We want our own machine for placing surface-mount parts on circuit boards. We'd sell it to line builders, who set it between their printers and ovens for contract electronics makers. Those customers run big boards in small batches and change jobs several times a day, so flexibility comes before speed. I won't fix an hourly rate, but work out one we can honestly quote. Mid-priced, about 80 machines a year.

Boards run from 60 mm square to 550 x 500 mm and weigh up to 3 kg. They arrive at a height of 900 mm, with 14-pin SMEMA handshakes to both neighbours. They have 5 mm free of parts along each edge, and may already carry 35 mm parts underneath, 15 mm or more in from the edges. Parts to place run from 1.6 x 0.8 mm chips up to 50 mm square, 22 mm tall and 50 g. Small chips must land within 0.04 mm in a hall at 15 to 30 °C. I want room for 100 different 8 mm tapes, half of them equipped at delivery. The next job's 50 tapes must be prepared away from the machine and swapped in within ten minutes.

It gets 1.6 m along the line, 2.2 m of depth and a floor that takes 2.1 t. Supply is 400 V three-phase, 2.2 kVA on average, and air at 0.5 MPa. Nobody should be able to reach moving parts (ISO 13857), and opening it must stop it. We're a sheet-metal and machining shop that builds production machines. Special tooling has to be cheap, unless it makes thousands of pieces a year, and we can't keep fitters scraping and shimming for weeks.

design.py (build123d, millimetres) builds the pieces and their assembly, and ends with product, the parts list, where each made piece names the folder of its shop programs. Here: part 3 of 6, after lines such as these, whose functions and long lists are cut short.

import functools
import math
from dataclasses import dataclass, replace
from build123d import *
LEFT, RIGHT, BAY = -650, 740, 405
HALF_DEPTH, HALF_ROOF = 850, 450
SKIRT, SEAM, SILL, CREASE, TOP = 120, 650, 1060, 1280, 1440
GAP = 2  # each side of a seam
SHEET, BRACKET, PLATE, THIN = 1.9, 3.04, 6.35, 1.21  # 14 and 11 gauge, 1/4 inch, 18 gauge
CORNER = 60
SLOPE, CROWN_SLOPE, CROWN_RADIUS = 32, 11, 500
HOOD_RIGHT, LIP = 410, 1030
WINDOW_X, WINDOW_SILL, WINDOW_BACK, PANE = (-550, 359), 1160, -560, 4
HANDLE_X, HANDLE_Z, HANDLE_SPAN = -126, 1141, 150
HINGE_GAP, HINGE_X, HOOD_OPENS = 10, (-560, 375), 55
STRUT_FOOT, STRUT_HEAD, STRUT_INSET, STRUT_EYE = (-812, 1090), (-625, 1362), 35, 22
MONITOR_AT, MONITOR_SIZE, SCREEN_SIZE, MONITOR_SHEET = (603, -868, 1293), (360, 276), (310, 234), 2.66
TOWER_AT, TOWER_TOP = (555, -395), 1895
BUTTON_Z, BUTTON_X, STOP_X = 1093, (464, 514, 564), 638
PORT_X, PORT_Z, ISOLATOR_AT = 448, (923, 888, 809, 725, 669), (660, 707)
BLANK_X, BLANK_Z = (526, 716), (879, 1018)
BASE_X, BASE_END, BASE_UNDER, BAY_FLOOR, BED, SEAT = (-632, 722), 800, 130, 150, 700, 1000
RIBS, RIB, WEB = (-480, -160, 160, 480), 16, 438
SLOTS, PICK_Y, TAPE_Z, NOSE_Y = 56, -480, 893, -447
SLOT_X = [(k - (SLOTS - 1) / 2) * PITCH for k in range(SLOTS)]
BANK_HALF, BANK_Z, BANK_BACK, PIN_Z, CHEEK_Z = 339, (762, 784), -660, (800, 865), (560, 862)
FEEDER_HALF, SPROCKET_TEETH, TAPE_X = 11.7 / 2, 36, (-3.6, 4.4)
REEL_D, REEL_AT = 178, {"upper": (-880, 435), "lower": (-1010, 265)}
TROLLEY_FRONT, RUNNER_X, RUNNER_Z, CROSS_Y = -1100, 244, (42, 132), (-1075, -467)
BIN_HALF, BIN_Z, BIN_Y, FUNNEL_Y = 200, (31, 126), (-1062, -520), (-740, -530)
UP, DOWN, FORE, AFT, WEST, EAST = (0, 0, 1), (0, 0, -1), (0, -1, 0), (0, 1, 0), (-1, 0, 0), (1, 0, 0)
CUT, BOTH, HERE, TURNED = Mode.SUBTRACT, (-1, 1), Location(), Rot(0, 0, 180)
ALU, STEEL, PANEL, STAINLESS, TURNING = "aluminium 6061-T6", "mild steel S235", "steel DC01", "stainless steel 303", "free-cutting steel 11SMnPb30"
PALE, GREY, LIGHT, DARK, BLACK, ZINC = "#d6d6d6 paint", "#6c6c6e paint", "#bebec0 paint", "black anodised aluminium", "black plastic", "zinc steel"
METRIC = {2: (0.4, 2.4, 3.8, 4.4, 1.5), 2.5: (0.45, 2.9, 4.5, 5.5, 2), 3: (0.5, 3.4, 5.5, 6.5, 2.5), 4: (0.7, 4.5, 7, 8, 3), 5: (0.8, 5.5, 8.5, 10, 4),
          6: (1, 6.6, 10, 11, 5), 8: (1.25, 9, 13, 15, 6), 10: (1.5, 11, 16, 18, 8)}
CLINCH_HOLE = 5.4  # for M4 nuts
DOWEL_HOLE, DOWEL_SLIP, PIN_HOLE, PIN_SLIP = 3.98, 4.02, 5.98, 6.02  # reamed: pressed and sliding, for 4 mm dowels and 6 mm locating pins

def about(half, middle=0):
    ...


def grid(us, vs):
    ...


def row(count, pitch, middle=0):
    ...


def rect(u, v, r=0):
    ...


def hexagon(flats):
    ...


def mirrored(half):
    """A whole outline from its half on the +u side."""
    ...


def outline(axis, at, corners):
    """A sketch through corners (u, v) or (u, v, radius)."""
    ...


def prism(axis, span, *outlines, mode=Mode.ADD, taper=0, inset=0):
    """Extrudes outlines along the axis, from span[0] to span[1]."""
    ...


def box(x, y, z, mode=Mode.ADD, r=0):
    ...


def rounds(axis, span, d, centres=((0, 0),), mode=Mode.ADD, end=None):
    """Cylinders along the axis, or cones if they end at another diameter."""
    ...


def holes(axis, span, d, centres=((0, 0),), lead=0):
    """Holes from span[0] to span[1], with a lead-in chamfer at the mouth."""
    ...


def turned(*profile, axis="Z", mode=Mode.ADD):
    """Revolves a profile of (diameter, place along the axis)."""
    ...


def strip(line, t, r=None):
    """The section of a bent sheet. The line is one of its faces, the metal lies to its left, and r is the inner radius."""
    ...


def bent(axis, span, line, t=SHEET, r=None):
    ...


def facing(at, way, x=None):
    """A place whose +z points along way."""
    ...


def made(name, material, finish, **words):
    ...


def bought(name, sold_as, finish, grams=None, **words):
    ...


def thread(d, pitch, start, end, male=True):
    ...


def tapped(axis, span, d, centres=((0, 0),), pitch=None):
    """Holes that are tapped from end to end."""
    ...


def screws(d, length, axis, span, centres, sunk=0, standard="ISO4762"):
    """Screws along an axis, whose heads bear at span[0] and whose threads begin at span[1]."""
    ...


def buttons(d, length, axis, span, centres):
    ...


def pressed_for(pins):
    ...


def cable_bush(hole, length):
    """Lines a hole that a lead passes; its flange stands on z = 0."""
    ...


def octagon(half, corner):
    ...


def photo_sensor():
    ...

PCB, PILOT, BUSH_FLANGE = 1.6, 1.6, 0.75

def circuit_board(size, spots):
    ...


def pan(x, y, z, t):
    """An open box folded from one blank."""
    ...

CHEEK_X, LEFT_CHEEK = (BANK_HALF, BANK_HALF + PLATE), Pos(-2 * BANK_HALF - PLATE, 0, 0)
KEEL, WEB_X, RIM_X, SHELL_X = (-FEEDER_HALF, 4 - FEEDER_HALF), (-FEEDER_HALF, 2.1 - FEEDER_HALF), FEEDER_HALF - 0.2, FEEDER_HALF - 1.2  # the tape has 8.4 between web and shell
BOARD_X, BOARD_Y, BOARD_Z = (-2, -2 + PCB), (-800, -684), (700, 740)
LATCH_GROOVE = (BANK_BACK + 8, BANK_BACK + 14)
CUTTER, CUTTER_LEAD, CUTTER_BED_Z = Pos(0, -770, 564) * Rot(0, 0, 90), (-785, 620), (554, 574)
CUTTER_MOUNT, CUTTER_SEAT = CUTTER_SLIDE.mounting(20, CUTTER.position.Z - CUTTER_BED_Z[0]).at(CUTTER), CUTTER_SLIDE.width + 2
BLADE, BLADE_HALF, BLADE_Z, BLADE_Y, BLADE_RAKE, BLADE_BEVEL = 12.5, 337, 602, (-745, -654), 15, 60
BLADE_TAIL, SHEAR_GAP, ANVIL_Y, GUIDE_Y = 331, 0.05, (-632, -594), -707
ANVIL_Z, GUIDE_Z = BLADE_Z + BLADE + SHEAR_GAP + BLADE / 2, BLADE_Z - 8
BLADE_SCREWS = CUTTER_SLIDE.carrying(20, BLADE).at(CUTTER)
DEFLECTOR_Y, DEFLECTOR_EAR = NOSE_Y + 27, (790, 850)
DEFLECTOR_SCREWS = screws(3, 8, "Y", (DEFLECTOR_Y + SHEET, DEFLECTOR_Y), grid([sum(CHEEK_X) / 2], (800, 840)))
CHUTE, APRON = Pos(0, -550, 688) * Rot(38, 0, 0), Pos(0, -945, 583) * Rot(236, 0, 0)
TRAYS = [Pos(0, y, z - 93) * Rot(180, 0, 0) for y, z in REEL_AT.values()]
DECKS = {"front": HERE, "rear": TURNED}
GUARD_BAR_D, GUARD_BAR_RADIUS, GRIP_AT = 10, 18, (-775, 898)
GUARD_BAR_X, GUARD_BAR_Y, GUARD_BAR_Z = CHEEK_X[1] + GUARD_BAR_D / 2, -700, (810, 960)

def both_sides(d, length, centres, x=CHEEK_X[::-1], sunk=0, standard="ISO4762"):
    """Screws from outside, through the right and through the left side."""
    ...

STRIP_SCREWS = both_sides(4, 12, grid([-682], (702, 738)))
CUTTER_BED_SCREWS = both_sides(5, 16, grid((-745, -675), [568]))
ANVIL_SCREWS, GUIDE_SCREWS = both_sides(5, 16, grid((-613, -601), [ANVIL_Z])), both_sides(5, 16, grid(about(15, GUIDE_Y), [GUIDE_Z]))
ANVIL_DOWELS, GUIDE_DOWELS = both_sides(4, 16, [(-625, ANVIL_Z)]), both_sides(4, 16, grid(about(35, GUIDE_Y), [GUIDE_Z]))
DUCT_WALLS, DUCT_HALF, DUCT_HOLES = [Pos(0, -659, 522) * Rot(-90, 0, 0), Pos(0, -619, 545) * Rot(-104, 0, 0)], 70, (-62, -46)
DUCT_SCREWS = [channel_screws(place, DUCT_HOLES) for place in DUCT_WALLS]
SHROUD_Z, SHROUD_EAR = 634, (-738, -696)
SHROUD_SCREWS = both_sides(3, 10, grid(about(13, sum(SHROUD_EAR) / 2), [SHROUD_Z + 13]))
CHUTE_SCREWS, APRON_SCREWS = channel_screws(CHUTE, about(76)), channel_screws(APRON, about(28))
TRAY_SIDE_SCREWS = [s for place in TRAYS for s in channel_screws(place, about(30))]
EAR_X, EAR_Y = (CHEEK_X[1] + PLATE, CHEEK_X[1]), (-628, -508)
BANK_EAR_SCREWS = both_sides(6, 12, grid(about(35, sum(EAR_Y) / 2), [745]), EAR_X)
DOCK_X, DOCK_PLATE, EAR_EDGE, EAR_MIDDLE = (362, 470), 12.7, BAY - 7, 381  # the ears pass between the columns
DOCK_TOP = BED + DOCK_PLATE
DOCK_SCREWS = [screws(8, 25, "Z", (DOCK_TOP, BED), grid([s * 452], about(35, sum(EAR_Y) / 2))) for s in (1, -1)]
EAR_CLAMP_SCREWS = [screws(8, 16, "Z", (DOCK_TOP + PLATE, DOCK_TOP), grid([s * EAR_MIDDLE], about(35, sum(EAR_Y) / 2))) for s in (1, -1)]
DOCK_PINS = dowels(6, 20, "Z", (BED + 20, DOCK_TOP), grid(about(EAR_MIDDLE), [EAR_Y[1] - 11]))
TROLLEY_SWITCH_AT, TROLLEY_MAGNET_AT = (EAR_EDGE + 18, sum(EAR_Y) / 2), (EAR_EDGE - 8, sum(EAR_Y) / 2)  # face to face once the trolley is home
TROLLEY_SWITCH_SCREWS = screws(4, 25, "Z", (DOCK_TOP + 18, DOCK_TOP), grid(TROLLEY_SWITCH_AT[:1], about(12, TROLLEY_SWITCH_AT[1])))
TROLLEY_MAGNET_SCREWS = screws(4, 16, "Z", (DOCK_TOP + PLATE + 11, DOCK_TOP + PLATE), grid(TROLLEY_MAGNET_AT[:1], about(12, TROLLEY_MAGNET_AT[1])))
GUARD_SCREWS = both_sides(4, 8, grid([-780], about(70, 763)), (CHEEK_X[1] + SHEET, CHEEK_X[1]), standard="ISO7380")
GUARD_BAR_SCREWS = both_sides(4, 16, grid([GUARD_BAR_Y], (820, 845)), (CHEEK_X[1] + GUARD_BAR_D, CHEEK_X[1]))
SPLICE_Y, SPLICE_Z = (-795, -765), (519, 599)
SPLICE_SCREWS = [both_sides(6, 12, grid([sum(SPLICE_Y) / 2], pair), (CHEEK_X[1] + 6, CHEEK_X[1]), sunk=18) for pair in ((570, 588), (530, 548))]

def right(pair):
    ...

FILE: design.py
@made("Bank ear", STEEL, GREY)
def make_bank_ear():
    """As the trolley rolls in, it slides over the dock plate until its notch is home on the pin."""
    x, r = EAR_MIDDLE, 3.1
    with BuildPart() as p:
        bent("Y", EAR_Y, [(CHEEK_X[1], 760), (CHEEK_X[1], DOCK_TOP), (EAR_EDGE, DOCK_TOP)], PLATE, 8)
        for s, end in zip(BOTH, EAR_Y):
            prism("Z", (DOCK_TOP, DOCK_TOP + PLATE), [(x + u, end - s * deep, *corner) for u, deep, *corner in mirrored([(9, 0), (r, 7), (r, 14, r)])], mode=CUT)
        right(BANK_EAR_SCREWS).clear()
        right(EAR_CLAMP_SCREWS).clear()
        TROLLEY_MAGNET_SCREWS.tap(PLATE)
    return p.part


@made("Dock plate", STEEL, ZINC)
def make_dock_plate():
    """Turned over for the left side."""
    with BuildPart() as p:
        box(DOCK_X, EAR_Y, (BED, DOCK_TOP), r=4)
        right(DOCK_SCREWS).clear()
        right(EAR_CLAMP_SCREWS).tap(DOCK_PLATE)
        TROLLEY_SWITCH_SCREWS.tap(DOCK_PLATE)
        pressed_for(DOCK_PINS)
    return p.part


@bought("Trolley switch", "two-channel coded magnetic safety switch 24 V, 10 mm reach", "#e8c020 plastic", 40)
def make_trolley_switch():
    x, y = TROLLEY_SWITCH_AT
    with BuildPart() as p:
        box(about(12, x), about(18, y), (DOCK_TOP, DOCK_TOP + TROLLEY_SWITCH_SCREWS.grip), r=2)
        TROLLEY_SWITCH_SCREWS.clear()
    return p.part


@bought("Trolley magnet", "coded magnet for a safety switch, with through holes", "#e8c020 plastic", 15)
def make_trolley_magnet():
    x, y = TROLLEY_MAGNET_AT
    with BuildPart() as p:
        box(about(8, x), about(18, y), (DOCK_TOP + PLATE, DOCK_TOP + PLATE + TROLLEY_MAGNET_SCREWS.grip), r=2)
        TROLLEY_MAGNET_SCREWS.clear()
    return p.part


make_float_sensor = bought("Float sensor", "through-beam photo sensor 24 V, emitter or receiver, 1 m reach, eye in the base, with keyed plug", "#e0a020 plastic", 12)(photo_sensor)


@bought("Connector strip", "56-way card-edge connector strip, 24 V with 10 A fuse, and serial line", BLACK, 600)
def make_connector_strip():
    with BuildPart() as p:
        box(about(BANK_HALF), (-692, -672), (695, 745))
        prism("Y", (-692, BOARD_Y[1] + 0.5), *[rect((x + BOARD_X[0], x + BOARD_X[1]), (BOARD_Z[0] - 0.5, BOARD_Z[1] + 0.5)) for x in SLOT_X], mode=CUT)
        for s in STRIP_SCREWS:
            s.tap(7)
    return p.part


@made("Cutter bed", ALU, "aluminium")
def make_cutter_bed():
    with BuildPart() as p:
        box(about(BANK_HALF), (-795, -660), CUTTER_BED_Z)
        box(about(CUTTER_SEAT / 2), (-795, -660), (CUTTER.position.Z, CUTTER_BED_Z[1]), CUT)
        CUTTER_MOUNT.clear()
        for s in CUTTER_BED_SCREWS:
            s.tap()
    return p.part


def cutter_blade(stock=0):
    """Its edge is a shallow V, so that it shears two tapes a side at a time: 300 N, where a straight edge would need 10 kN."""
    root, low, top, shoulder = BLADE_Y[1] - BLADE_RAKE, BLADE_Z - stock, BLADE_Z + BLADE + stock, BLADE_Y[1] - 8
    half = [(BLADE_TAIL, BLADE_Y[0]), (BLADE_TAIL, shoulder, 1.5), (BLADE_HALF, shoulder), (BLADE_HALF, BLADE_Y[1])]
    with BuildPart() as p:
        prism("Z", (low, top), [*half, (0, root), *mirrored(half)[len(half):]])
        for s in BOTH:
            bevel = outline("X", 0, [(root, top), (root - (top - low) / math.tan(math.radians(BLADE_BEVEL)), low), (root + 1, low), (root + 1, top)])
            extrude(bevel, BLADE_HALF + 5, dir=(s * BLADE_HALF, BLADE_RAKE, 0), mode=CUT)
        replace(BLADE_SCREWS, grip=top - low).at(Pos(0, 0, stock)).clear()
    return p.part


make_cutter_blade = made("Cutter blade", "tool steel O1", "steel")(cutter_blade)


@made("Blade guide", "phosphor bronze", "bronze")
def make_blade_guide():
    """Holds one end of the blade up and down over its whole stroke."""
    with BuildPart() as p:
        box((BLADE_TAIL - 7, BANK_HALF), about(43, GUIDE_Y), (GUIDE_Z - 8, BLADE_Z + BLADE + 7))
        box((BLADE_TAIL - 7, BLADE_TAIL + 0.5), about(43, GUIDE_Y), (BLADE_Z - 0.02, BLADE_Z + BLADE + 0.02), CUT)
        right(GUIDE_SCREWS).tap(BANK_HALF - BLADE_TAIL + 7)
        right(GUIDE_DOWELS).bore(DOWEL_SLIP, PLATE, 16)
    return p.part


@made("Cutter anvil", "wear steel 450 HB", "blackened steel")
def make_cutter_anvil():
    with BuildPart() as p:
        box(about(BANK_HALF), ANVIL_Y, about(BLADE / 2, ANVIL_Z))
        for s in ANVIL_SCREWS:
            s.tap()
        for s in ANVIL_DOWELS:
            s.bore(DOWEL_SLIP, PLATE, 16)
    return p.part


@made("Cutter shroud", PANEL, GREY)
def make_cutter_shroud():
    """Closes the cutter in from its bed to the connector strip."""
    with BuildPart() as p:
        bent("X", about(BANK_HALF - 0.5), [(-672 - BRACKET, 694), (-672 - BRACKET, SHROUD_Z + BRACKET), (-799, SHROUD_Z + BRACKET), (-799, 562)], BRACKET)
        prism("Z", (SHROUD_Z, SHROUD_Z + BRACKET), *[rect((s * (BANK_HALF - 10), s * BANK_HALF), about(24, sum(SHROUD_EAR) / 2)) for s in BOTH], mode=CUT)
        bent("Y", SHROUD_EAR, [(-BANK_HALF, SHROUD_Z + 22), (-BANK_HALF, SHROUD_Z), (BANK_HALF, SHROUD_Z), (BANK_HALF, SHROUD_Z + 22)], BRACKET)
        for s in SHROUD_SCREWS:
            s.tap(BRACKET)
    return p.part


def channel(half, place, pairs):
    """A sheet between the side plates, with its ends folded up and tapped."""
    bent("Y", about(half), [(-BANK_HALF, 22), (-BANK_HALF, 0), (BANK_HALF, 0), (BANK_HALF, 22)], BRACKET)
    for s in pairs:
        s.at(place.inverse()).tap(BRACKET)


@made("Tape chute", PANEL, GREY)
def make_tape_chute():
    with BuildPart() as p:
        channel(90, CHUTE, CHUTE_SCREWS)
    return p.part


@made("Duct wall", PANEL, GREY)
def make_duct_wall():
    """Two of them leave the cuttings a slot of 20 mm, 120 mm under the blade, as ISO 13857 asks for fingers."""
    with BuildPart() as p:
        channel(DUCT_HALF, DUCT_WALLS[0], DUCT_SCREWS[0])
    return p.part


@made("Tape deflector", "stainless steel 304", "stainless steel")
def make_tape_deflector():
    """Turns the empty tapes down behind the stop plate and onto the chute."""
    with BuildPart() as p:
        bent("X", about(BANK_HALF - 0.5), [(NOSE_Y - 15, TAPE_Z + 5), (DEFLECTOR_Y, TAPE_Z + 5), (DEFLECTOR_Y, BANK_Z[0]), (NOSE_Y - 27, BANK_Z[0] - 14)], SHEET, 20)
        prism("Y", (DEFLECTOR_Y, DEFLECTOR_Y + SHEET), rect(about(CHEEK_X[1] + 4), DEFLECTOR_EAR, 3))
        DEFLECTOR_SCREWS.at(HERE, LEFT_CHEEK).clear()
    return p.part


@made("Guard bar", STEEL, "black paint")
def make_guard_bar():
    """Fences the rear bank, and is the grip by which it is handled."""
    x, (low, high) = GUARD_BAR_X, GUARD_BAR_Z
    with BuildPart() as p:
        with BuildLine() as path:
            FilletPolyline((-x, GUARD_BAR_Y, low), (-x, GUARD_BAR_Y, high), (x, GUARD_BAR_Y, high), (x, GUARD_BAR_Y, low), radius=GUARD_BAR_RADIUS)
        with BuildSketch(Plane((-x, GUARD_BAR_Y, low))):
            Circle(GUARD_BAR_D / 2)
        sweep(path=path.line)
        for s in GUARD_BAR_SCREWS:
            s.clear()
    return p.part


# ======== Electric tape feeder, drawn in its slot on x = 0
HOLES_X, POCKET_X = TAPE_X[0] + 1.75, TAPE_X[0] + 1.75 + 3.5  # EIA-481 tape, 8 wide, with its holes on the left of the way it feeds
FEEDER_DRAFT, SPROCKET_AT, SPROCKET_X, SPROCKET_ROOT, SPROCKET_BORE = 1, (PICK_Y - 4, TAPE_Z - 22.6), about(0.38, HOLES_X), 22.6, 2.97
NOSE = [(NOSE_Y, BANK_Z[1]), (NOSE_Y, TAPE_Z), (-612, TAPE_Z), (-616, 878), (-630, 878), (-634, 890), (-740, 890)]
GRIP = [(-908, 882), (-905, 904), (-843, 912), (-845, 931), (-932, 926), (-947, 857), (-928, 857), (-927, 882)]
FILM_BOX = [(-744, 888), (-790, 888), (-800, 878), (-924, 878), (-926, 722), (-880, 727), (-880, 690), (-832, 690), (-832, 766), (-746, 789), (-768, 838)]
TAPE_BEND = 28  # an upper reel's tape turns round the cover's corner; EIA-481 asks for 25 or more
CONTROL_BOX = [(-829, 763, TAPE_BEND), (-829, 690), (-800, 678), (-795, 645), (-745, 645), (-740, 672), (-702, 672), (-700, 762), (-716, 780), (-742, 786)]
LEAD_WAY = -728  # the motor's lead leaves the cover and enters the frame here
PEGS = {"box": [(-912, 866), (-856, 704)], "puller": [(-777, 860), (-768, 860)], "grip": [(-936, 868), (-918, 914)]}
PEG, PEG_HEAD, PEG_SINK, PULLER_SEAT = 2.95, (4.6, 0.5), 5, WEB_X[1] + PCB
LID_XY, LID_BOSS, LID_SINK = [(-792, 720), (-716, 720)], 2.4, 5
LID_SCREWS = screws(2.5, 8, "X", (LID_BOSS, BOARD_X[0]), LID_XY, sunk=FEEDER_HALF - LID_BOSS)
# The paper tape enters the film box from behind, or the gap under it from below, and climbs the ramp to the top. There two roofs keep it on the
# sprocket. The cover film is peeled round the rear roof's edge, so that only the pocket under the nozzle is open, and drawn back by the puller
TAPE_IN, RAMP, ROOFS, ROOF_GAP, FLEX_Y = 840, [(-748, 791), (-606, TAPE_Z)], [(PICK_Y - 32, PICK_Y - 2.5), (PICK_Y + 2.5, PICK_Y + 25)], 1.2, -783
FLEX_TOP, FLEX_GROOVE, MOTOR_PLUG_Y, ROOF_REACH, ROOF_TOP = 864, 0.7, -752, POCKET_X + 2.6, TAPE_Z + 3.8
# The sprocket runs in a well in the frame's back, and the motor sits on the other side of its floor
WELL, WELL_NECK, WELL_FLOOR, MOTOR_DEPTH = [(10.5, -25), (25, -10.5), (25, 10.5)], 12, (-1.1, 0.4), 5.4
FEEDER_MOTOR_AT = facing((WELL_FLOOR[1] + MOTOR_DEPTH, *SPROCKET_AT), WEST)


def along_ramp(y, low, high):
    """A band from y[0] to y[1], between two heights over the ramp."""
    z = lambda at: RAMP[0][1] + (at - RAMP[0][0]) * (RAMP[1][1] - RAMP[0][1]) / (RAMP[1][0] - RAMP[0][0])
    return [(y[0], z(y[0]) + low), (y[1], z(y[1]) + low), (y[1], z(y[1]) + high), (y[0], z(y[0]) + high)]


def at_sprocket(corners):
    return [(SPROCKET_AT[0] + y, SPROCKET_AT[1] + z) for y, z in corners]


def sprocket_well(mode=CUT):
    """It opens through the tape way and its roofs, where the teeth pass."""
    prism("X", (WEB_X[0], WELL_FLOOR[0]), at_sprocket(mirrored([*WELL, (WELL_NECK, 23.5), (WELL_NECK, 28)])), mode=mode, taper=3 * FEEDER_DRAFT)


def tape_roof(outer, inner):
    """Low over the sprocket, and 1 mm higher beside the well."""
    s, low = math.copysign(1, outer - inner), TAPE_Z + ROOF_GAP
    neck = SPROCKET_AT[0] + s * WELL_NECK
    return [(outer, ROOF_TOP), (outer, low + 1), (neck - s, low + 1), (neck - s * 4, low), (inner, low), (inner, ROOF_TOP)]


def feeder_casting():
    side = [*NOSE, *FILM_BOX[1:3], (-908, 878), *GRIP[1:6], (-929, 857), (-929, 761), (-926, 761), *FILM_BOX[4:7], *CONTROL_BOX[1:-1], (-700, BANK_Z[1])]
    drive = [*NOSE, (-764, 838), (-742, 790), (-700, BANK_Z[1])]
    with BuildPart() as p:
        prism("X", WEB_X, side)
        prism("X", (WEB_X[1], RIM_X), drive, taper=FEEDER_DRAFT)
        prism("X", (RIM_X, WEB_X[1]), drive, mode=CUT, taper=FEEDER_DRAFT, inset=2.2)
        prism("X", (WEB_X[1], 3), *[rect((NOSE_Y - 11, NOSE_Y - 1), about(4, z)) for z in PIN_Z], taper=FEEDER_DRAFT)  # seats of the two pins
        prism("X", (WEB_X[1], 2.5), rect((-929, -926.6), (761, TAPE_IN)), taper=FEEDER_DRAFT)  # the tape runs in over this rib
        prism("X", (RIM_X, WEB_X[1]), along_ramp((-752, RAMP[1][0] + 2), 0, 8), rect((-750, -738), (786, 795)), mode=CUT, taper=FEEDER_DRAFT)
        prism("X", (WEB_X[1], 2.5), along_ramp((-736, RAMP[1][0] - 4), -2.6, -0.3), taper=FEEDER_DRAFT)
        prism("X", WEB_X, *[rect(y, (TAPE_Z - 1, ROOF_TOP)) for y in ROOFS])
        prism("X", (WEB_X[1], ROOF_REACH), tape_roof(*ROOFS[0]), tape_roof(*ROOFS[1][::-1]), taper=FEEDER_DRAFT)
        prism("X", (WEB_X[1], WEB_X[1] - FLEX_GROOVE), rect(about(2, FLEX_Y), (BOARD_Z[1] + 4, FLEX_TOP)), mode=CUT)  # the puller's flat lead passes behind the tape
        prism("X", KEEL, rect((-617, -465), (BANK_Z[1] - 3.5, BANK_Z[1] + 1)), taper=FEEDER_DRAFT)
        prism("X", (WEB_X[1], WELL_FLOOR[1]), at_sprocket(mirrored([*WELL, (16.5, 19)])), taper=FEEDER_DRAFT, inset=-2.2)
        sprocket_well()
        prism("X", (WELL_FLOOR[1], 2.5), at_sprocket(octagon(15.5, 9)), taper=3 * FEEDER_DRAFT)
        rounds("X", (WELL_FLOOR[1], 2.5), 26.2, [SPROCKET_AT], CUT, 26.4)
        rounds("X", WELL_FLOOR, 5, [SPROCKET_AT], CUT, 5.2)
        prism("X", (RIM_X, WEB_X[1] + 0.4), rect(about(3, LEAD_WAY), (BANK_Z[1], BANK_Z[1] + 10)), mode=CUT, taper=FEEDER_DRAFT)
        prism("X", (WEB_X[1], BOARD_X[0]), *[rect(about(3.5, y), about(3.5, z)) for y, z in LID_XY])
        holes("X", WEB_X, PEG + 0.05, sum(PEGS.values(), []))
        holes("X", (WEB_X[0], WEB_X[0] + PEG_HEAD[1]), PEG_SINK, sum(PEGS.values(), []))
    return p.part


@made("Feeder frame", "aluminium A380", "aluminium")
def make_feeder_frame():
    with BuildPart() as p:
        add(feeder_casting())
        for z, depth in zip(PIN_Z, (11, 8.5)):  # the upper hole stops short of the well
            holes("Y", (NOSE_Y, NOSE_Y - depth), DOWEL_HOLE, [(0, z)])
        LID_SCREWS.tap(BOARD_X[0] - WEB_X[0])
    return p.part


def tray(corners):
    """A moulded shell, open toward the frame."""
    prism("X", (FEEDER_HALF, WEB_X[1]), corners, taper=FEEDER_DRAFT)
    prism("X", (WEB_X[1], SHELL_X), corners, mode=CUT, taper=FEEDER_DRAFT, inset=1.5)


def posts(spots, half, seat):
    prism("X", (SHELL_X, seat), *[rect(about(half, y), about(half, z)) for y, z in spots], taper=FEEDER_DRAFT)


def pegs(spots, staked, seat=WEB_X[1]):
    """Pegs that pass through the frame, and are staked with heat, flush with its back."""
    posts(spots, 1.9, seat)
    d, length = PEG_HEAD if staked else (PEG, PEG_HEAD[1] * (PEG_HEAD[0] / PEG) ** 2)
    under = WEB_X[0] + PEG_HEAD[1]
    rounds("X", (seat, under), PEG, spots)
    rounds("X", (under, under - length), d, spots)


def film_box(staked=True):
    with BuildPart() as p:
        tray(FILM_BOX)
        ways = [rect((-928, -921), (TAPE_IN, TAPE_IN + 5)), rect((-756, -742), (792, 802)), rect((-774, -768), (884, 890)), rect((-895, -845), (874, 880))]  # tape in and out, film in and out
        prism("X", (WEB_X[1], SHELL_X), *ways, mode=CUT, taper=FEEDER_DRAFT)
        prism("X", (SHELL_X, WEB_X[1]), [(-921, 846), (-758, 805), (-758, 806.6), (-921, 847.6)], taper=FEEDER_DRAFT)  # keeps the film off the tape
        pegs(PEGS["box"], staked)
        pegs(PEGS["puller"], staked, PULLER_SEAT)
    return p.part


def feeder_grip(staked=True):
    with BuildPart() as p:
        tray(GRIP)
        pegs(PEGS["grip"], staked)
    return p.part


make_film_box = made("Film box", "ABS", "#10141e plastic", set=True)(film_box)
make_feeder_grip = made("Feeder grip", "ABS", "#b4b6bc plastic", set=True)(feeder_grip)


@bought("Film puller", "flat geared DC motor 24 V 1 W with enclosed nip gears and slip clutch, 1.5 N", "steel", 9)
def make_film_puller():
    with BuildPart() as p:
        box((WEB_X[1], 3.5), (-787, -762), (865, 886))
        box((WEB_X[1], PULLER_SEAT), (-781, -764), (856, 865))
        box((TAPE_X[0], 3), (-772, -770), (878, 886), CUT)  # the film goes in here
        holes("X", (WEB_X[1], PULLER_SEAT), PEG + 0.05, PEGS["puller"])
    return p.part


@made("Feeder cover", "ABS", "#77787c plastic")
def make_feeder_cover():
    """Clamps the board. Its arm is a detent under the bank plate: a pull of 10 to 20 N on the grip takes it down the barb's steep side."""
    under, edge = BANK_Z[0] - 0.1, LATCH_GROOVE[0]
    with BuildPart() as p:
        tray(CONTROL_BOX)
        posts(LID_XY, 4, BOARD_X[1])
        LID_SCREWS.bore(METRIC[2.5][1], 0, LID_BOSS - BOARD_X[1])
        LID_SCREWS.bore(LID_SINK, -LID_SCREWS.sunk, 0)
        prism("X", (WEB_X[1], BOARD_X[1] + 0.4), rect((-706, -696), (BOARD_Z[0] - 1, BOARD_Z[1] + 1)), mode=CUT)
        prism("X", (WEB_X[1], 0), rect(about(3, LEAD_WAY), (BANK_Z[1] - 7, BANK_Z[1] + 1)), mode=CUT)
        prism("X", (FEEDER_HALF, 2.5), [(-701.5, under), (-701.5, under - 10), (edge + 5, under - 5), (edge + 5, under - 0.8), (edge + 1.2, under + 0.9), (edge + 0.7, under + 0.9), (edge - 0.05, under)])
    return p.part


FEEDER_BOARD_AT = facing((BOARD_X[0], sum(BOARD_Y) / 2, sum(BOARD_Z) / 2), EAST, AFT)
FEEDER_BOARD_SIZE = (BOARD_Y[1] - BOARD_Y[0], BOARD_Z[1] - BOARD_Z[0])

FEEDER_BOARD_HOLES = [(y - sum(BOARD_Y) / 2, z - sum(BOARD_Z) / 2) for y, z in LID_XY]


@made("Feeder board", "FR4", "green")
def make_feeder_board():
    return circuit_board(FEEDER_BOARD_SIZE, FEEDER_BOARD_HOLES)


@made("Sprocket", "stainless steel 304", "stainless steel")
def make_sprocket():
    """Teeth at the 4 mm pitch of EIA-481 tape."""
    tooth = [(SPROCKET_ROOT, -1.6), (SPROCKET_ROOT + 1.5, -0.9), (SPROCKET_ROOT + 1.5, 0.9), (SPROCKET_ROOT, 1.6)]
    turns = [(r, math.radians(360 * k / SPROCKET_TEETH + a)) for k in range(SPROCKET_TEETH) for r, a in tooth]
    with BuildPart() as p:
        prism("Z", (0, SPROCKET_X[1] - SPROCKET_X[0]), [(r * math.cos(a), r * math.sin(a)) for r, a in turns])
        holes("Z", (0, 1), SPROCKET_BORE)
    return p.part


FEEDER_MOTOR = "flat geared DC motor 24 V 2 W, 0.1 N m, with two-channel encoder, 1,440 counts a turn"


@bought("Feeder motor", FEEDER_MOTOR, "steel", 18)
def make_feeder_motor():
    with BuildPart() as p:
        turned((0, 0), (26, 0), (26, MOTOR_DEPTH), (3.03, MOTOR_DEPTH), (3.03, 3.52), (10.03, 3.52), (10.03, 1.48), (0, 1.48))
    return p.part


@bought("Feeder shaft", FEEDER_MOTOR, "steel", 2)
def make_feeder_shaft():
    with BuildPart() as p:
        turned((0, 1.5), (10, 1.5), (10, 3.5), (3, 3.5), (3, 8.5), (0, 8.5))
    return p.part


# ======== Trolley
REEL_WIDTH, ROD_D, ROD_ANGLE = 14.4, 10, 30
CRADLE = [((REEL_D + ROD_D) / 2 * math.sin(math.radians(a)), -(REEL_D + ROD_D) / 2 * math.cos(math.radians(a))) for a in about(ROD_ANGLE)]
REEL_X, DIVIDER_X = {"upper": SLOT_X[0::2], "lower": SLOT_X[1::2]}, {"upper": SLOT_X[1:-1:2], "lower": SLOT_X[2::2]}
TAPE_ROD, TOP_BAR = (-979, 542), (-905, 630)  # an upper reel goes in under the tape rod, with 185 to the cradle and 184 to a lower reel
RODS = [(y + u, z + v) for y, z in REEL_AT.values() for u, v in CRADLE] + [TAPE_ROD]
ROD_SCREWS, TOP_BAR_SCREWS = both_sides(5, 16, RODS), both_sides(6, 20, [TOP_BAR])
CASTORS = [Pos(x, y, 0) for x in about(RUNNER_X) for y in (-1040, -500)]
CASTOR_SCREWS = screws(4, 8, "Z", (RUNNER_Z[0] - 4, RUNNER_Z[0]), grid([0], about(27)))
RUNNER_Y, RUNNER_WALL, CROSS, CROSS_HOLE_X, BIN_GRIP = (-1088, -450), 4, 25, 75, (114, 42, 87)
RUNNER_OUTSIDE, RUNNER_INSIDE = rect(about(20), RUNNER_Z, RUNNER_WALL + 1), rect(about(20 - RUNNER_WALL), (RUNNER_Z[0] + RUNNER_WALL, RUNNER_Z[1] - RUNNER_WALL), 1)


@made("Trolley runner", STEEL, LIGHT)
def make_trolley_runner():
    with BuildPart() as p:
        prism("Y", RUNNER_Y, RUNNER_OUTSIDE)
        prism("Y", RUNNER_Y, RUNNER_INSIDE, mode=CUT)
        CASTOR_SCREWS.at(*[Pos(0, place.position.Y, 0) for place in CASTORS[:2]]).tap(RUNNER_WALL)
    return p.part


@bought("Runner plug", "ribbed tube plug 40 x 90", "#c4c4c6 plastic", 16, material="LDPE")
def make_runner_plug():
    with BuildPart() as p:
        prism("Y", (RUNNER_Y[0] - 4, RUNNER_Y[0]), RUNNER_OUTSIDE)
        prism("Y", (RUNNER_Y[0], RUNNER_Y[0] + 5), RUNNER_INSIDE)
    return p.part


@made("Cross tube", STEEL, LIGHT)
def make_cross_tube():
    with BuildPart() as p:
        prism("X", about(BANK_HALF), rect(about(CROSS / 2), (RUNNER_Z[1], RUNNER_Z[1] + CROSS), 3))
        prism("X", about(BANK_HALF), rect(about(CROSS / 2 - 2), (RUNNER_Z[1] + 2, RUNNER_Z[1] + CROSS - 2), 1), mode=CUT)
        holes("Z", (RUNNER_Z[1], RUNNER_Z[1] + 2), 4.5)  # vent for welding
        holes("Y", (-CROSS / 2, 2 - CROSS / 2), 4.5, grid(about(CROSS_HOLE_X), [RUNNER_Z[1] + 7]))
    return p.part


@made("Trolley side", STEEL, LIGHT)
def make_trolley_side():
    low = RUNNER_Z[1] - 4
    with BuildPart() as p:
        prism("X", CHEEK_X, [(TROLLEY_FRONT, low, 8), (-445, low, 8), (-445, CHEEK_Z[0]), (-801, CHEEK_Z[0]), (-801, 644, 8), (-925, 644, 10), (-992, 556, 15), (-992, 400, 40), (-1085, 230, 30), (TROLLEY_FRONT, 175, 15)])
        prism("X", CHEEK_X, rect((-745, -500), (190, 400), 30), mode=CUT)
        for s in (right(ROD_SCREWS), right(TOP_BAR_SCREWS), right(APRON_SCREWS), *TRAY_SIDE_SCREWS[0::2]):
            s.clear()
        right(SPLICE_SCREWS[1]).tap(PLATE)
    return p.part


@made("Splice block", ALU, GREY)
def make_splice_block():
    with BuildPart() as p:
        prism("X", (CHEEK_X[1], CHEEK_X[1] + 24), rect(SPLICE_Y, SPLICE_Z, 2))
        for pair in SPLICE_SCREWS:
            right(pair).clear()
        holes("Y", SPLICE_Y, 5, [(CHEEK_X[1] + 14, sum(SPLICE_Z) / 2)])  # for the pin of a splicing jig
    return p.part


@made("Bin runner", STEEL, LIGHT)
def make_bin_runner():
    with BuildPart() as p:
        bent("Y", about(318), [(BIN_HALF + 22, RUNNER_Z[1]), (BIN_HALF + 0.5, RUNNER_Z[1]), (BIN_HALF + 0.5, BIN_Z[0]), (BIN_HALF - 35, BIN_Z[0])], BRACKET)
    return p.part


@made("Funnel sheet", PANEL, LIGHT)
def make_funnel_sheet():
    """Leads the outer tapes' cuttings into the bin, which is narrower than the bank."""
    with BuildPart() as p:
        bent("Y", FUNNEL_Y, [(BIN_HALF - 10, 165), (BANK_HALF, 420), (BANK_HALF, 445)])
    return p.part


@made("Waste bin", PANEL, "#141414 paint")
def make_waste_bin():
    with BuildPart() as p:
        pan(about(BIN_HALF), BIN_Y, BIN_Z, SHEET)
        prism("Y", (BIN_Y[0], BIN_Y[0] + SHEET), rect(about(BIN_GRIP[0] / 2 - 6), about(BIN_GRIP[1] / 2 - 4, BIN_GRIP[2]), 6), mode=CUT)
    return p.part


@bought("Bin grip", "recessed pull 114 x 42", "#aaaaac plastic", 20, material="ABS")
def make_bin_grip():
    half, high, z = BIN_GRIP[0] / 2, BIN_GRIP[1] / 2, BIN_GRIP[2]
    with BuildPart() as p:
        prism("Y", (BIN_Y[0] - 3, BIN_Y[0]), rect(about(half), about(high, z), 12))
        prism("Y", (BIN_Y[0], BIN_Y[0] + 18), rect(about(half - 6), about(high - 4, z), 6))
        prism("Y", (BIN_Y[0] - 3, BIN_Y[0] + 16), rect(about(half - 16), about(12, z - 2), 11), mode=CUT)
    return p.part


CASTOR = "plate castor 32 mm, 60 kg"


@bought("Castor fork", CASTOR, ZINC, 70)
def make_castor_fork():
    with BuildPart() as p:
        box(about(25), about(34), (RUNNER_Z[0] - 4, RUNNER_Z[0]), r=4)
        prism("X", about(13), [(-16, RUNNER_Z[0] - 4), (16, RUNNER_Z[0] - 4), (7, 10, 5), (-7, 10, 5)])
        box(about(9.5), about(17), (0, RUNNER_Z[0] - 8), CUT)
        rounds("X", about(13), 6, [(0, 16)])
        CASTOR_SCREWS.clear()
    return p.part


@bought("Castor wheel", CASTOR, "#c8c8c8 plastic", 15, material="PA6")
def make_castor_wheel():
    with BuildPart() as p:
        turned((6.05, -9.4), (24, -9.4), (32, -5), (32, 5), (24, 9.4), (6.05, 9.4), axis="X")
    return p.part


@made("Reel rod", STAINLESS, "stainless steel")
def make_reel_rod():
    with BuildPart() as p:
        rounds("X", about(BANK_HALF), ROD_D)
        for s in both_sides(5, 16, [(0, 0)]):
            s.tap()
    return p.part


@made("Top bar", ALU, "#8c8c8e paint")
def make_top_bar():
    with BuildPart() as p:
        prism("X", about(BANK_HALF), rect(about(10, TOP_BAR[0]), about(10, TOP_BAR[1])))
        for s in TOP_BAR_SCREWS:
            s.tap()
    return p.part


@made("Apron", PANEL, "#b2b2b4 paint")
def make_apron():
    with BuildPart() as p:
        channel(42, APRON, APRON_SCREWS)
    return p.part


@made("Reel tray", PANEL, LIGHT)
def make_reel_tray():
    """Its slots space the dividers; turned round, it serves the other tier."""
    with BuildPart() as p:
        channel(45, TRAYS[0], TRAY_SIDE_SCREWS[:2])
        prism("Z", (0, BRACKET), *[rect(about(1.1, x), about(20.3)) for x in DIVIDER_X["upper"]], mode=CUT)
    return p.part


@made("Divider", "aluminium 5052-H32", "#f0f0f0 paint")
def make_divider():
    with BuildPart() as p:
        prism("X", about(0.76), mirrored([(20, -97, 1), (20, -93), (82, -93, 6), (82, 10, 30), (45, 60, 25)]))
        holes("X", about(0.76), ROD_D + 0.4, CRADLE)
    return p.part


def reel(tier, *tapes):
    """An EIA-481 reel, with its tape as far as the feeder's mouth"""
    with BuildPart() as p:
        turned((13, -REEL_WIDTH / 2), (REEL_D, -REEL_WIDTH / 2), (REEL_D, -4.4), (REEL_D - 4, -4.4), (REEL_D - 4, 4.4), (REEL_D, 4.4), (REEL_D, REEL_WIDTH / 2), (13, REEL_WIDTH / 2), axis="X")
        for line in tapes:
            bent("X", about(4), [(y - REEL_AT[tier][0], z - REEL_AT[tier][1]) for y, z in line], 0.8, 20)
    return p.part


LOWER_TAPE = [(-1015, 340), (TAPE_ROD[0] - 6, TAPE_ROD[1]), (-929.5, TAPE_IN - 2)]
REEL = dict(sold_as="178 mm reel of 8 mm tape", finish="#bdbdbd plastic", grams=150, material="PS", prop=True)
make_upper_reel = bought("Upper reel", **REEL)(lambda: reel("upper", [(-850, 505), (-830.5, 688)]))
make_lower_reel = bought("Lower reel", **REEL)(lambda: reel("lower", LOWER_TAPE))
make_loose_reel = bought("Lower reel with a loose end", **REEL)(lambda: reel("lower", LOWER_TAPE, [(-1085, 300), (TROLLEY_FRONT, 250), (TROLLEY_FRONT, 112)]))


@made("Side guard", PANEL, GREY)
def make_side_guard():
    with BuildPart() as p:
        bent("Z", about(99, 763), [(CHEEK_X[1], -765), (CHEEK_X[1], -846), (BAY - 6, -846)])
        right(GUARD_SCREWS).clear()
        holes("Y", (-846, -840), 4.5, grid([368], about(12, 763)))
    return p.part


@bought("Trolley grip", "cylindrical handle 24 x 56 with steel stud M6 x 6", "#8a8a8c paint", 70)
def make_trolley_grip():
    with BuildPart() as p:
        turned((0, -6), (6, -6), (6, 0), (24, 0), (24, 54), (20, 56), (0, 56))
        thread(6, 1, (0, 0, 0), (0, 0, -6))
    return p.part


# ======== Fixed covers. A column is drawn at the front; s is -1 on the left and 1 on the right.
EDGE = {-1: LEFT, 1: RIGHT}
LOWER_Z, UPPER_Z = (SKIRT, SEAM - GAP), (SEAM + GAP, SILL - GAP)
LOWER_BOSSES, UPPER_BOSSES = [(-783, 140), (RIBS[0], 140), (-783, 628), (RIBS[0], 628)], grid((-765, RIBS[0]), (688, 978))
SIDE_BOSSES = {"lower": grid(about(400), [140]) + grid(RIBS[1:3], [628]), "upper": grid(about(400), (688, 978))}
SHELF_DEPTH, ROOF_EDGE, ROOF_FLANGE, FAN_AT = 70, HALF_ROOF - HINGE_GAP / 2, 48, (-320, 520)
DRIVE_FAN_X = -90  # a second fan blows into the servo drives' cell, and the controller's own fan draws from the same vent
OUTLETS = [rect(about(50, s * y), about(3, z), 3) for y in (60, 250, 370) for s in BOTH for z in row(3, 13, 183)]  # under the units of every cell
ROOF_SCREWS = [buttons(4, 8, "Z", (TOP, TOP - 2 * SHEET), grid([EDGE[s] - s * 16], row(3, 380))) for s in BOTH]
STRUT_X = {"front": (LEFT + STRUT_INSET, HOOD_RIGHT - 26), "rear": (-RIGHT + STRUT_INSET, -LEFT - STRUT_INSET)}
STRUT_FOOT_SCREWS = screws(4, 12, "Z", (UPPER_Z[1] + PLATE, UPPER_Z[1] - SHEET), grid((-22, -38), [0]))
CAP_X = (HOOD_RIGHT + 3, RIGHT - CORNER)
CAP_SCREWS = buttons(4, 8, "Z", (UPPER_Z[1] - SHEET, UPPER_Z[1] + SHEET), grid((440, 650), [-HALF_DEPTH + 16]))
CAP_TOP_SCREWS = buttons(4, 8, "Y", (-ROOF_EDGE + SHEET, -ROOF_EDGE - SHEET), grid((450, 650), [TOP - 17]))
BLANK_SCREWS = buttons(4, 6, "Y", (-HALF_DEPTH, -HALF_DEPTH + SHEET), grid(BLANK_X, BLANK_Z))
TOWER_SCREWS = screws(4, 10, "Z", (TOP - SHEET, TOP), [(TOWER_AT[0] + 27 * math.cos(a), TOWER_AT[1] + 27 * math.sin(a)) for a in (math.radians(90 + 120 * k) for k in range(3))])
VESA_SCREWS = buttons(4, 10, "Y", (MONITOR_AT[1] + MONITOR_SHEET, MONITOR_AT[1]), grid(about(37.5, MONITOR_AT[0]), about(37.5, MONITOR_AT[2])))  # VESA 75
MONITOR_SCREWS = buttons(4, 8, "Y", (-HALF_DEPTH + SHEET, -HALF_DEPTH - MONITOR_SHEET), grid(about(66, MONITOR_AT[0]), (1195, 1262)))
MONITOR_LEAD, BACKING = (MONITOR_AT[0], 1200), 4.76
make_monitor_bush = cable_bush(24, SHEET - HALF_DEPTH - MONITOR_AT[1])
GUARD_HALF, GUARD_Z, GUARD_PANE, GUARD_RAIL_Z = BAY + 35, (SKIRT + 10, LIP - 10), 6, (145, 510, 870)
REAR_GUARD_SCREWS = [buttons(4, 12, "Y", (HALF_DEPTH + GUARD_PANE, HALF_DEPTH - SHEET), grid([s * (BAY + 20)], row(3, 155, 835))) for s in BOTH]
GUARD_RAIL_SCREWS, GUARD_RAILS = buttons(4, 10, "Y", (HALF_DEPTH + GUARD_PANE, HALF_DEPTH), grid(row(5, 190), [0])), [Pos(0, 0, z) for z in GUARD_RAIL_Z]
FEEDER_GUARD_Z = (880, 950, 1095)  # its ends over the side guards, its middle over the feeders' grips, and its top
FEEDER_GUARD_SCREWS = buttons(4, 12, "Y", (-HALF_DEPTH - GUARD_PANE, -HALF_DEPTH + SHEET), grid(row(5, 180), [1080]))
SWITCH_X, BUMPER_X, STRAP_X, EARTH_AT = -500, -440, 330, (600, 780)
SWITCH_SCREWS = screws(4, 25, "Z", (UPPER_Z[1] + 18, UPPER_Z[1] - SHEET), grid(about(12, SWITCH_X), [-HALF_DEPTH + 40]))
INLETS = {"mains": (660, 720), "air": (590, 720), "upstream": (470, 720), "downstream": (520, 720), "stop": (STOP_X, 1000)}  # on the rear right panel
LINE = ("upstream", "downstream")  # a SMEMA socket for each neighbour


def cover_screws(s, spots):
    return buttons(5, 12, "X", (EDGE[s], EDGE[s] - s * SHEET), spots)


def strut_bracket_at(s, sy):
    return Pos(EDGE[s] - s * (STRUT_INSET - STRUT_EYE / 2), sy * STRUT_FOOT[0], 0) * Rot(0, 0, 90 - s * 90)


def clinch(s, t=SHEET):
    """Holes for clinch nuts, in the last sheet of the grip."""
    s.bore(CLINCH_HOLE, s.grip - t, s.grip)


def column(s, z, bosses, shelf, sy=1):
    """Front, long outer side and short return into the bay, with a flange above and below. sy = -1 draws it at the rear."""
    plan = [(EDGE[s], -sy * (HALF_ROOF + GAP)), (EDGE[s], -sy * HALF_DEPTH), (s * BAY, -sy * HALF_DEPTH), (s * BAY, -sy * (HALF_DEPTH - 45))]
    side = [(-sy * (HALF_DEPTH - shelf), z[1]), (-sy * HALF_DEPTH, z[1]), (-sy * HALF_DEPTH, z[0]), (-sy * (HALF_DEPTH - 18), z[0])]
    inset = 2 * SHEET + 0.3
    bent("Z", (z[0] + inset, z[1] - inset), plan[::-s * sy])
    bent("X", (EDGE[s] - s * inset, s * (BAY + inset)), side[::sy])
    cover_screws(s, [(sy * y, z) for y, z in bosses]).clear()


def lower_panel(s):
    with BuildPart() as p:
        column(s, LOWER_Z, LOWER_BOSSES, 18)
    return p.part


make_lower_left_panel = made("Lower left panel", PANEL, PALE)(lambda: lower_panel(-1))
make_lower_right_panel = made("Lower right panel", PANEL, PALE)(lambda: lower_panel(1))


def upper_left_panel(sy):
    with BuildPart() as p:
        column(-1, UPPER_Z, UPPER_BOSSES, SHELF_DEPTH, sy)
        clinch(STRUT_FOOT_SCREWS.at(strut_bracket_at(-1, sy)))
        clinch(hood_switch_screws(sy))
        if sy < 0:
            clinch(REAR_GUARD_SCREWS[0])
    return p.part


def hood_switch_screws(sy):
    return SWITCH_SCREWS.at(hood_switch_at(sy))


def hood_switch_at(sy):
    return HERE if sy > 0 else Pos(2 * SWITCH_X, 0, 0) * TURNED


make_front_left_panel = made("Front left panel", PANEL, PALE)(lambda: upper_left_panel(1))
make_rear_left_panel = made("Rear left panel", PANEL, PALE)(lambda: upper_left_panel(-1))


@made("Control panel", PANEL, PALE)
def make_control_panel():
    face = (-HALF_DEPTH, -HALF_DEPTH + SHEET)
    with BuildPart() as p:
        column(1, UPPER_Z, UPPER_BOSSES, SHELF_DEPTH)
        for z, d in zip(PORT_Z, (16, 16, 16, 22, 8)):
            holes("Y", face, d + 0.4, [(PORT_X, z)])
        holes("Y", face, 22.4, [ISOLATOR_AT])
        BLANK_SCREWS.clear()
        CAP_SCREWS.clear()
    return p.part


@made("Inlet panel", PANEL, PALE)
def make_inlet_panel():
    with BuildPart() as p:
        column(1, UPPER_Z, UPPER_BOSSES, SHELF_DEPTH, -1)
        holes("Y", (HALF_DEPTH, HALF_DEPTH - SHEET), 22.4, [INLETS[k] for k in ("mains", *LINE, "stop")])
        holes("Y", (HALF_DEPTH, HALF_DEPTH - SHEET), 16.4, [INLETS["air"]])
        clinch(STRUT_FOOT_SCREWS.at(strut_bracket_at(1, -1)))
        clinch(REAR_GUARD_SCREWS[1])
    return p.part


@made("Rear guard", "PC", "clear")
def make_rear_guard():
    """Closes the rear bay while no trolley is docked there."""
    with BuildPart() as p:
        prism("Y", (HALF_DEPTH, HALF_DEPTH + GUARD_PANE), rect(about(GUARD_HALF), GUARD_Z, 10))
        for s in (*REAR_GUARD_SCREWS, GUARD_RAIL_SCREWS.at(*GUARD_RAILS)):
            s.bore(METRIC[4][1] + 1, 0, GUARD_PANE)
    return p.part


@made("Guard rail", PANEL, PALE)
def make_guard_rail():
    """Three of them stiffen the rear guard: a push of 100 N bends it 5 mm."""
    with BuildPart() as p:
        bent("X", about(BAY - 5), [(HALF_DEPTH - 25, -14), (HALF_DEPTH, -14), (HALF_DEPTH, 11)], BRACKET)
        GUARD_RAIL_SCREWS.tap(BRACKET)
    return p.part


@made("Feeder guard", "PC", "clear")
def make_feeder_guard():
    """Hangs from the hood and keeps hands out over the feeders. It goes on last, as the struts' screws come in through the gap that it closes."""
    low, middle, high = FEEDER_GUARD_Z
    with BuildPart() as p:
        prism("Y", (-HALF_DEPTH - GUARD_PANE, -HALF_DEPTH), mirrored([(BANK_HALF + 9, middle, 5), (BANK_HALF + 9, low, 5), (BAY - 2, low, 5), (BAY - 2, high, 8)]))
        FEEDER_GUARD_SCREWS.bore(METRIC[4][1] + 1, 0, GUARD_PANE)
    return p.part


@bought("Earth stud", "flanged earthing weld stud M4 x 12 with nut, toothed washer and ring terminal", "steel", 4, material=STEEL)
def make_earth_stud():
    with BuildPart() as p:
        turned((0, 0), (12, 0), (12, 2), (8, 2), (8, 6), (4, 6), (4, 12), (0, 12))
    return p.part


@made("Backing plate", STEEL, ZINC)
def make_backing_plate():
    """Takes the optional keyboard shelf."""
    with BuildPart() as p:
        prism("Y", (-HALF_DEPTH + SHEET, -HALF_DEPTH + SHEET + BACKING), rect((BLANK_X[0] - 10, BLANK_X[1] + 10), (BLANK_Z[0] - 10, BLANK_Z[1] + 10), 4))
        BLANK_SCREWS.tap(BACKING)
    return p.part


def side_cover(z, bosses):
    """Drawn on the left; the same cover is turned round for the right."""
    half = HALF_ROOF - GAP
    bent("Z", z, [(LEFT + 14, half), (LEFT, half), (LEFT, -half), (LEFT + 14, -half)])
    cover_screws(-1, bosses).clear()


RIGHT_SIDE = Pos(LEFT + RIGHT, 0, 0) * TURNED


@made("Lower side cover", PANEL, PALE)
def make_lower_side_cover():
    with BuildPart() as p:
        side_cover(LOWER_Z, SIDE_BOSSES["lower"])
        slots = [rect(about(55, y), about(3, z), 3) for y in (*about(FAN_AT[0]), *about(DRIVE_FAN_X)) for z in row(9, 13, FAN_AT[1])]
        prism("X", (LEFT, LEFT + SHEET), *slots, *OUTLETS, mode=CUT)  # vents
    return p.part


@made("Upper side cover", PANEL, PALE)
def make_upper_side_cover():
    with BuildPart() as p:
        side_cover((UPPER_Z[0], TOP - 8), SIDE_BOSSES["upper"])
        bent("Y", about(ROOF_EDGE - 6), [(LEFT + 28, TOP - SHEET), (LEFT, TOP - SHEET), (LEFT, TOP - 12)])
        prism("X", (LEFT, LEFT + SHEET), rect(about(330), (855, 935), 8), mode=CUT)  # the boards pass here
        clinch(ROOF_SCREWS[0])
    return p.part


HINGE_AXIS = (-HALF_ROOF, TOP)
HINGE_PLACES = {"front": [Pos(x, 0, 0) for x in HINGE_X], "rear": [Pos(-x, 0, 0) for x in HINGE_X]}
FIXED_LEAF_SCREWS = buttons(4, 6, "Y", (-ROOF_EDGE + SHEET, -ROOF_EDGE), grid(about(12), [TOP - 17]))
MOVING_LEAF_SCREWS = buttons(4, 6, "Y", (-ROOF_EDGE - HINGE_GAP - SHEET, -ROOF_EDGE - HINGE_GAP), grid(about(12), [TOP - 17]))


@made("Roof", PANEL, PALE)
def make_roof():
    with BuildPart() as p:
        box((LEFT, RIGHT), about(ROOF_EDGE - 2 * SHEET - 0.3), (TOP - SHEET, TOP))
        bent("X", (LEFT + 20, RIGHT - 20), [(ROOF_EDGE, TOP - ROOF_FLANGE), (ROOF_EDGE, TOP), (-ROOF_EDGE, TOP), (-ROOF_EDGE, TOP - ROOF_FLANGE)])
        prism("Y", about(ROOF_EDGE), *[rect(about(24, x), about(12, TOP - 30), 12) for x in row(10, 87, -105)], mode=CUT)
        for end, frame in DECKS.items():
            FIXED_LEAF_SCREWS.at(*[frame * place for place in HINGE_PLACES[end]]).clear()
        for s in (*ROOF_SCREWS, CAP_TOP_SCREWS, TOWER_SCREWS):
            s.clear()
        holes("Z", (TOP, TOP - SHEET), 14, [TOWER_AT])
    return p.part


# ======== Hoods and the fixed cap beside the front one. All share one profile: upright front, crease, slope and rolled crown.
RISE, CROWN_RISE = [math.tan(math.radians(a)) for a in (SLOPE, CROWN_SLOPE)]
APEX_RUN = (TOP - CREASE - CROWN_RISE * (HALF_DEPTH - ROOF_EDGE)) / (RISE - CROWN_RISE)
APEX = (APEX_RUN - HALF_DEPTH, CREASE + RISE * APEX_RUN)
HOOD_BACK, HOOD_SILL = -ROOF_EDGE - HINGE_GAP, SILL + GAP
SLANT = Plane((0, -HALF_DEPTH, CREASE), x_dir=EAST, z_dir=(0, -RISE, 1))
WINDOW_HALF, WINDOW_LAP, BOND, STRAP_Y = (WINDOW_X[1] - WINDOW_X[0]) / 2, 22, 1, WINDOW_BACK + 20
WINDOW_STUDS = screws(4, 15, "Z", (-SHEET, -SHEET - BOND - PANE), grid(about(WINDOW_HALF + WINDOW_LAP / 2), (25, 105))).at(SLANT.location)


def crown(y):
    return y, TOP + CROWN_RISE * (y + ROOF_EDGE)


def profile(back, sill, under=0):
    """From the rear edge forward and down; under moves it inward."""
    line = [crown(back), (*APEX, CROWN_RADIUS), (-HALF_DEPTH, CREASE, SHEET), (-HALF_DEPTH, sill)]
    if not under:
        return line
    inner = strip(line, under)[:len(line) - 1:-1]
    return [inner[0], (*inner[1][:2], CROWN_RADIUS + SHEET - under), (*inner[2][:2], SHEET), inner[3]]


def shell(x, corners, back, sill):
    """The skin between x[0] and x[1]; on the sides named in corners, its top runs on over a round corner."""
    bent("X", x, [(back, TOP - 27), *profile(back, sill)])
    for s in corners:
        inner, outer = x[s > 0], x[s > 0] + s * CORNER
        with BuildPart(mode=Mode.PRIVATE) as wing:
            bent("X", (inner, outer), [*profile(back - 5, sill)[:2], (-HALF_DEPTH + 4, CREASE + 4 * RISE)])
            with BuildSketch(SLANT):
                with Locations((inner + s * CORNER, 0)):
                    Rectangle(2 * CORNER, 2 * CORNER * math.hypot(1, RISE))
                with Locations((inner, CORNER * math.hypot(1, RISE))):
                    Ellipse(CORNER, CORNER * math.hypot(1, RISE), mode=CUT)
            extrude(amount=5, both=True, mode=CUT)
        add(wing.part)


def sill_flange(x, sill):
    box((x[0] - 2, x[1] + 2), (-HALF_DEPTH, -HALF_DEPTH + SHEET), (sill - 1, sill + 2 * SHEET + 1), CUT)
    bent("X", x, [(-HALF_DEPTH, sill + 10), (-HALF_DEPTH, sill), (-HALF_DEPTH + 24, sill)])


def handle_screws(end):
    return buttons(5, 10, "Y", (-HALF_DEPTH + SHEET, -HALF_DEPTH), grid(about(HANDLE_SPAN / 2, HANDLE_X if end == "front" else -HANDLE_X), [HANDLE_Z]))


def actuator_screws(end):
    return buttons(4, 8, "Z", (HOOD_SILL, HOOD_SILL + SHEET), grid(about(12, SWITCH_X if end == "front" else -SWITCH_X), [14 - HALF_DEPTH]))


def window_opening(x):
    y, z = crown(WINDOW_BACK)
    prism("X", x, [(-HALF_DEPTH - 5, WINDOW_SILL), (y, WINDOW_SILL), (y + 20 * CROWN_RISE, z - 20), (y - 20 * CROWN_RISE, z + 20), (-HALF_DEPTH - 5, z + 20)], mode=CUT)


def hood(end, x, corners, flanges, window):
    with BuildPart() as p:
        shell(x, corners, HOOD_BACK, HOOD_SILL)
        bent("X", about(BAY - 2), [(-HALF_DEPTH, HOOD_SILL + 5), (-HALF_DEPTH, SILL - 3), (-HALF_DEPTH + 24, LIP)])
        for span in flanges:
            sill_flange(span, HOOD_SILL)
        y, z = crown(WINDOW_BACK)
        window_opening(window)
        fillet([e for e in p.edges() if abs(e.length - SHEET) < 0.01 and min(abs(e.center().X - w) for w in window) < 0.01 and (abs(e.center().Z - WINDOW_SILL) < 0.1 or abs(e.center().Y - y) < 1)], 7)
        box(about(0.15), (y - 5, -HALF_ROOF), (z - 20, TOP), CUT)  # butt seam behind the window, so that each arm is formed by itself
        WINDOW_STUDS.at(Pos(sum(window) / 2, 0, 0)).bore(4, -SHEET, 0)
        MOVING_LEAF_SCREWS.at(*HINGE_PLACES[end]).clear()
        handle_screws(end).clear()
        actuator_screws(end).clear()
        clinch(FEEDER_GUARD_SCREWS)
    return p.part


@made("Front hood", PANEL, "#e4e4e4 paint")
def make_front_hood():
    return hood("front", (LEFT + CORNER, HOOD_RIGHT), [-1], [(LEFT + CORNER + 8, -BAY - 12)], WINDOW_X)


@made("Rear hood", PANEL, "#e4e4e4 paint")
def make_rear_hood():
    """Drawn at the front and turned round; it spans the whole width."""
    return hood("rear", (CORNER - RIGHT, -LEFT - CORNER), BOTH, [(CORNER - RIGHT + 8, -BAY - 12), (BAY + 12, -LEFT - CORNER - 8)], (-WINDOW_X[1], -WINDOW_X[0]))


@made("Cap", PANEL, PALE)
def make_cap():
    face = (-HALF_DEPTH, -HALF_DEPTH + SHEET)
    with BuildPart() as p:
        shell(CAP_X, [1], -ROOF_EDGE, UPPER_Z[1])
        sill_flange((CAP_X[0] + 10, CAP_X[1] - 10), UPPER_Z[1])
        holes("Y", face, 16.4, grid(BUTTON_X, [BUTTON_Z]))
        holes("Y", face, 22.4, [(STOP_X, BUTTON_Z)])
        holes("Y", face, 24, [MONITOR_LEAD])
        MONITOR_SCREWS.bore(METRIC[4][1], 0, SHEET)
        clinch(CAP_SCREWS)
        clinch(CAP_TOP_SCREWS)
    return p.part


def corner_wall(s):
    """A side wall with its round corner, which starts on x = 0 and lies toward s."""
    tangent, under = -HALF_DEPTH + CORNER, profile(-HALF_ROOF - GAP, HOOD_SILL, SHEET)
    start = under[2][1] + RISE * (tangent - under[2][0])
    with BuildPart() as p:
        prism("X", (s * CORNER, s * (CORNER - SHEET)), [(-HALF_ROOF - GAP, HOOD_SILL), (-HALF_ROOF - GAP, under[0][1] - 0.1), under[1], (tangent, start), (tangent, HOOD_SILL)])
        arc = Edge.make_three_point_arc((0, -HALF_DEPTH, HOOD_SILL), (s * CORNER / math.sqrt(2), tangent - CORNER / math.sqrt(2), HOOD_SILL), (s * CORNER, tangent, HOOD_SILL))
        skin = Face.extrude(arc, (0, 0, TOP - HOOD_SILL)).split(SLANT.offset(-SHEET), Keep.BOTTOM)
        thicken(skin, SHEET if skin.normal_at().Y > 0 else -SHEET)
    return p.part


make_left_wall = made("Left corner wall", PANEL, "#e4e4e4 paint")(lambda: corner_wall(-1))
make_right_wall = made("Right corner wall", PANEL, "#e4e4e4 paint")(lambda: corner_wall(1))


@made("Hood rim", PANEL, "#e4e4e4 paint")
def make_hood_rim():
    with BuildPart() as p:
        prism("X", (HOOD_RIGHT - SHEET, HOOD_RIGHT), profile(HOOD_BACK - 6, HOOD_SILL, SHEET) + profile(HOOD_BACK - 6, HOOD_SILL, 18)[::-1])
    return p.part


@made("Cap cheek", PANEL, PALE)
def make_cap_cheek():
    """Cut away where the head passes."""
    with BuildPart() as p:
        inner = profile(-ROOF_EDGE - 8, UPPER_Z[1] + 2, 24)
        prism("X", (CAP_X[0], CAP_X[0] + BRACKET), profile(-ROOF_EDGE - 8, UPPER_Z[1] + 2, SHEET) + [(-610, UPPER_Z[1] + 2, 5), (-610, crown(-610)[1] - 26, 20), inner[0]])
    return p.part


def window_layer(under, t):
    """A sheet of thickness t, so far under the hood's skin."""
    line = profile(WINDOW_BACK + 12, WINDOW_SILL - 11, under)
    bent("X", about(WINDOW_HALF + WINDOW_LAP), [(y, z, t if k == 2 else r - t) if r else (y, z) for k, (y, z, r) in enumerate(line)], t)
    WINDOW_STUDS.bore(7, 0, WINDOW_STUDS.grip)


@made("Window", "PC", "smoke grey clear")
def make_window():
    with BuildPart() as p:
        window_layer(SHEET + BOND, PANE)
    return p.part


@bought("Window tape", "double-sided acrylic foam tape 1 mm", "black rubber", 25, material="foam")
def make_window_tape():
    """An elastic bond, which lets the pane grow with warmth."""
    with BuildPart() as p:
        window_layer(SHEET, BOND)
        window_opening(about(WINDOW_HALF))
    return p.part


@bought("Window stud", "STUD M4x15", "stainless steel")
def make_window_stud():
    """Clinched flush with the skin and painted over."""
    with BuildPart() as p:
        turned((0, 0), (4, 0), (4, 14.5), (3.1, 15), (0, 15))
    return p.part


@bought("Window nut", "prevailing-torque flange nut M4", ZINC, 1.5)
def make_window_nut():
    with BuildPart() as p:
        rounds("Z", (0, 1), 12)
        prism("Z", (1, 5), hexagon(7))
        tapped("Z", (0, 5), 4)
    return p.part


@made("Seam strap", PANEL, "#e4e4e4 paint")
def make_seam_strap():
    """Welded under the hood's butt seam."""
    with BuildPart() as p:
        box(about(20), (0, 70), (-2 * SHEET, -SHEET), r=3)
    return p.part


@made("Strut lug", STEEL, "#e4e4e4 paint")
def make_strut_lug():
    y, z = STRUT_HEAD
    with BuildPart() as p:
        prism("X", (0, PLATE), [(y - 14, z - 12, 8), (y + 14, z - 12, 8), (y + 30, TOP), (y - 34, TOP)])
        prism("X", (0, PLATE), profile(HOOD_BACK, HOOD_SILL, SHEET) + [(HOOD_BACK, HOOD_SILL)], mode=Mode.INTERSECT)
        tapped("X", (0, PLATE), 6, [STRUT_HEAD])
    return p.part


@made("Strut bracket", STEEL, ZINC)
def make_strut_bracket():
    with BuildPart() as p:
        bent("Y", about(14), [(-46, UPPER_Z[1]), (PLATE, UPPER_Z[1]), (PLATE, STRUT_FOOT[1] + 12)], PLATE, 8)
        tapped("X", (0, PLATE), 6, [(0, STRUT_FOOT[1])])
        STRUT_FOOT_SCREWS.clear()
    return p.part


STRUT_BOSS = CAP_X[0] - STRUT_X["front"][1] - STRUT_EYE / 2
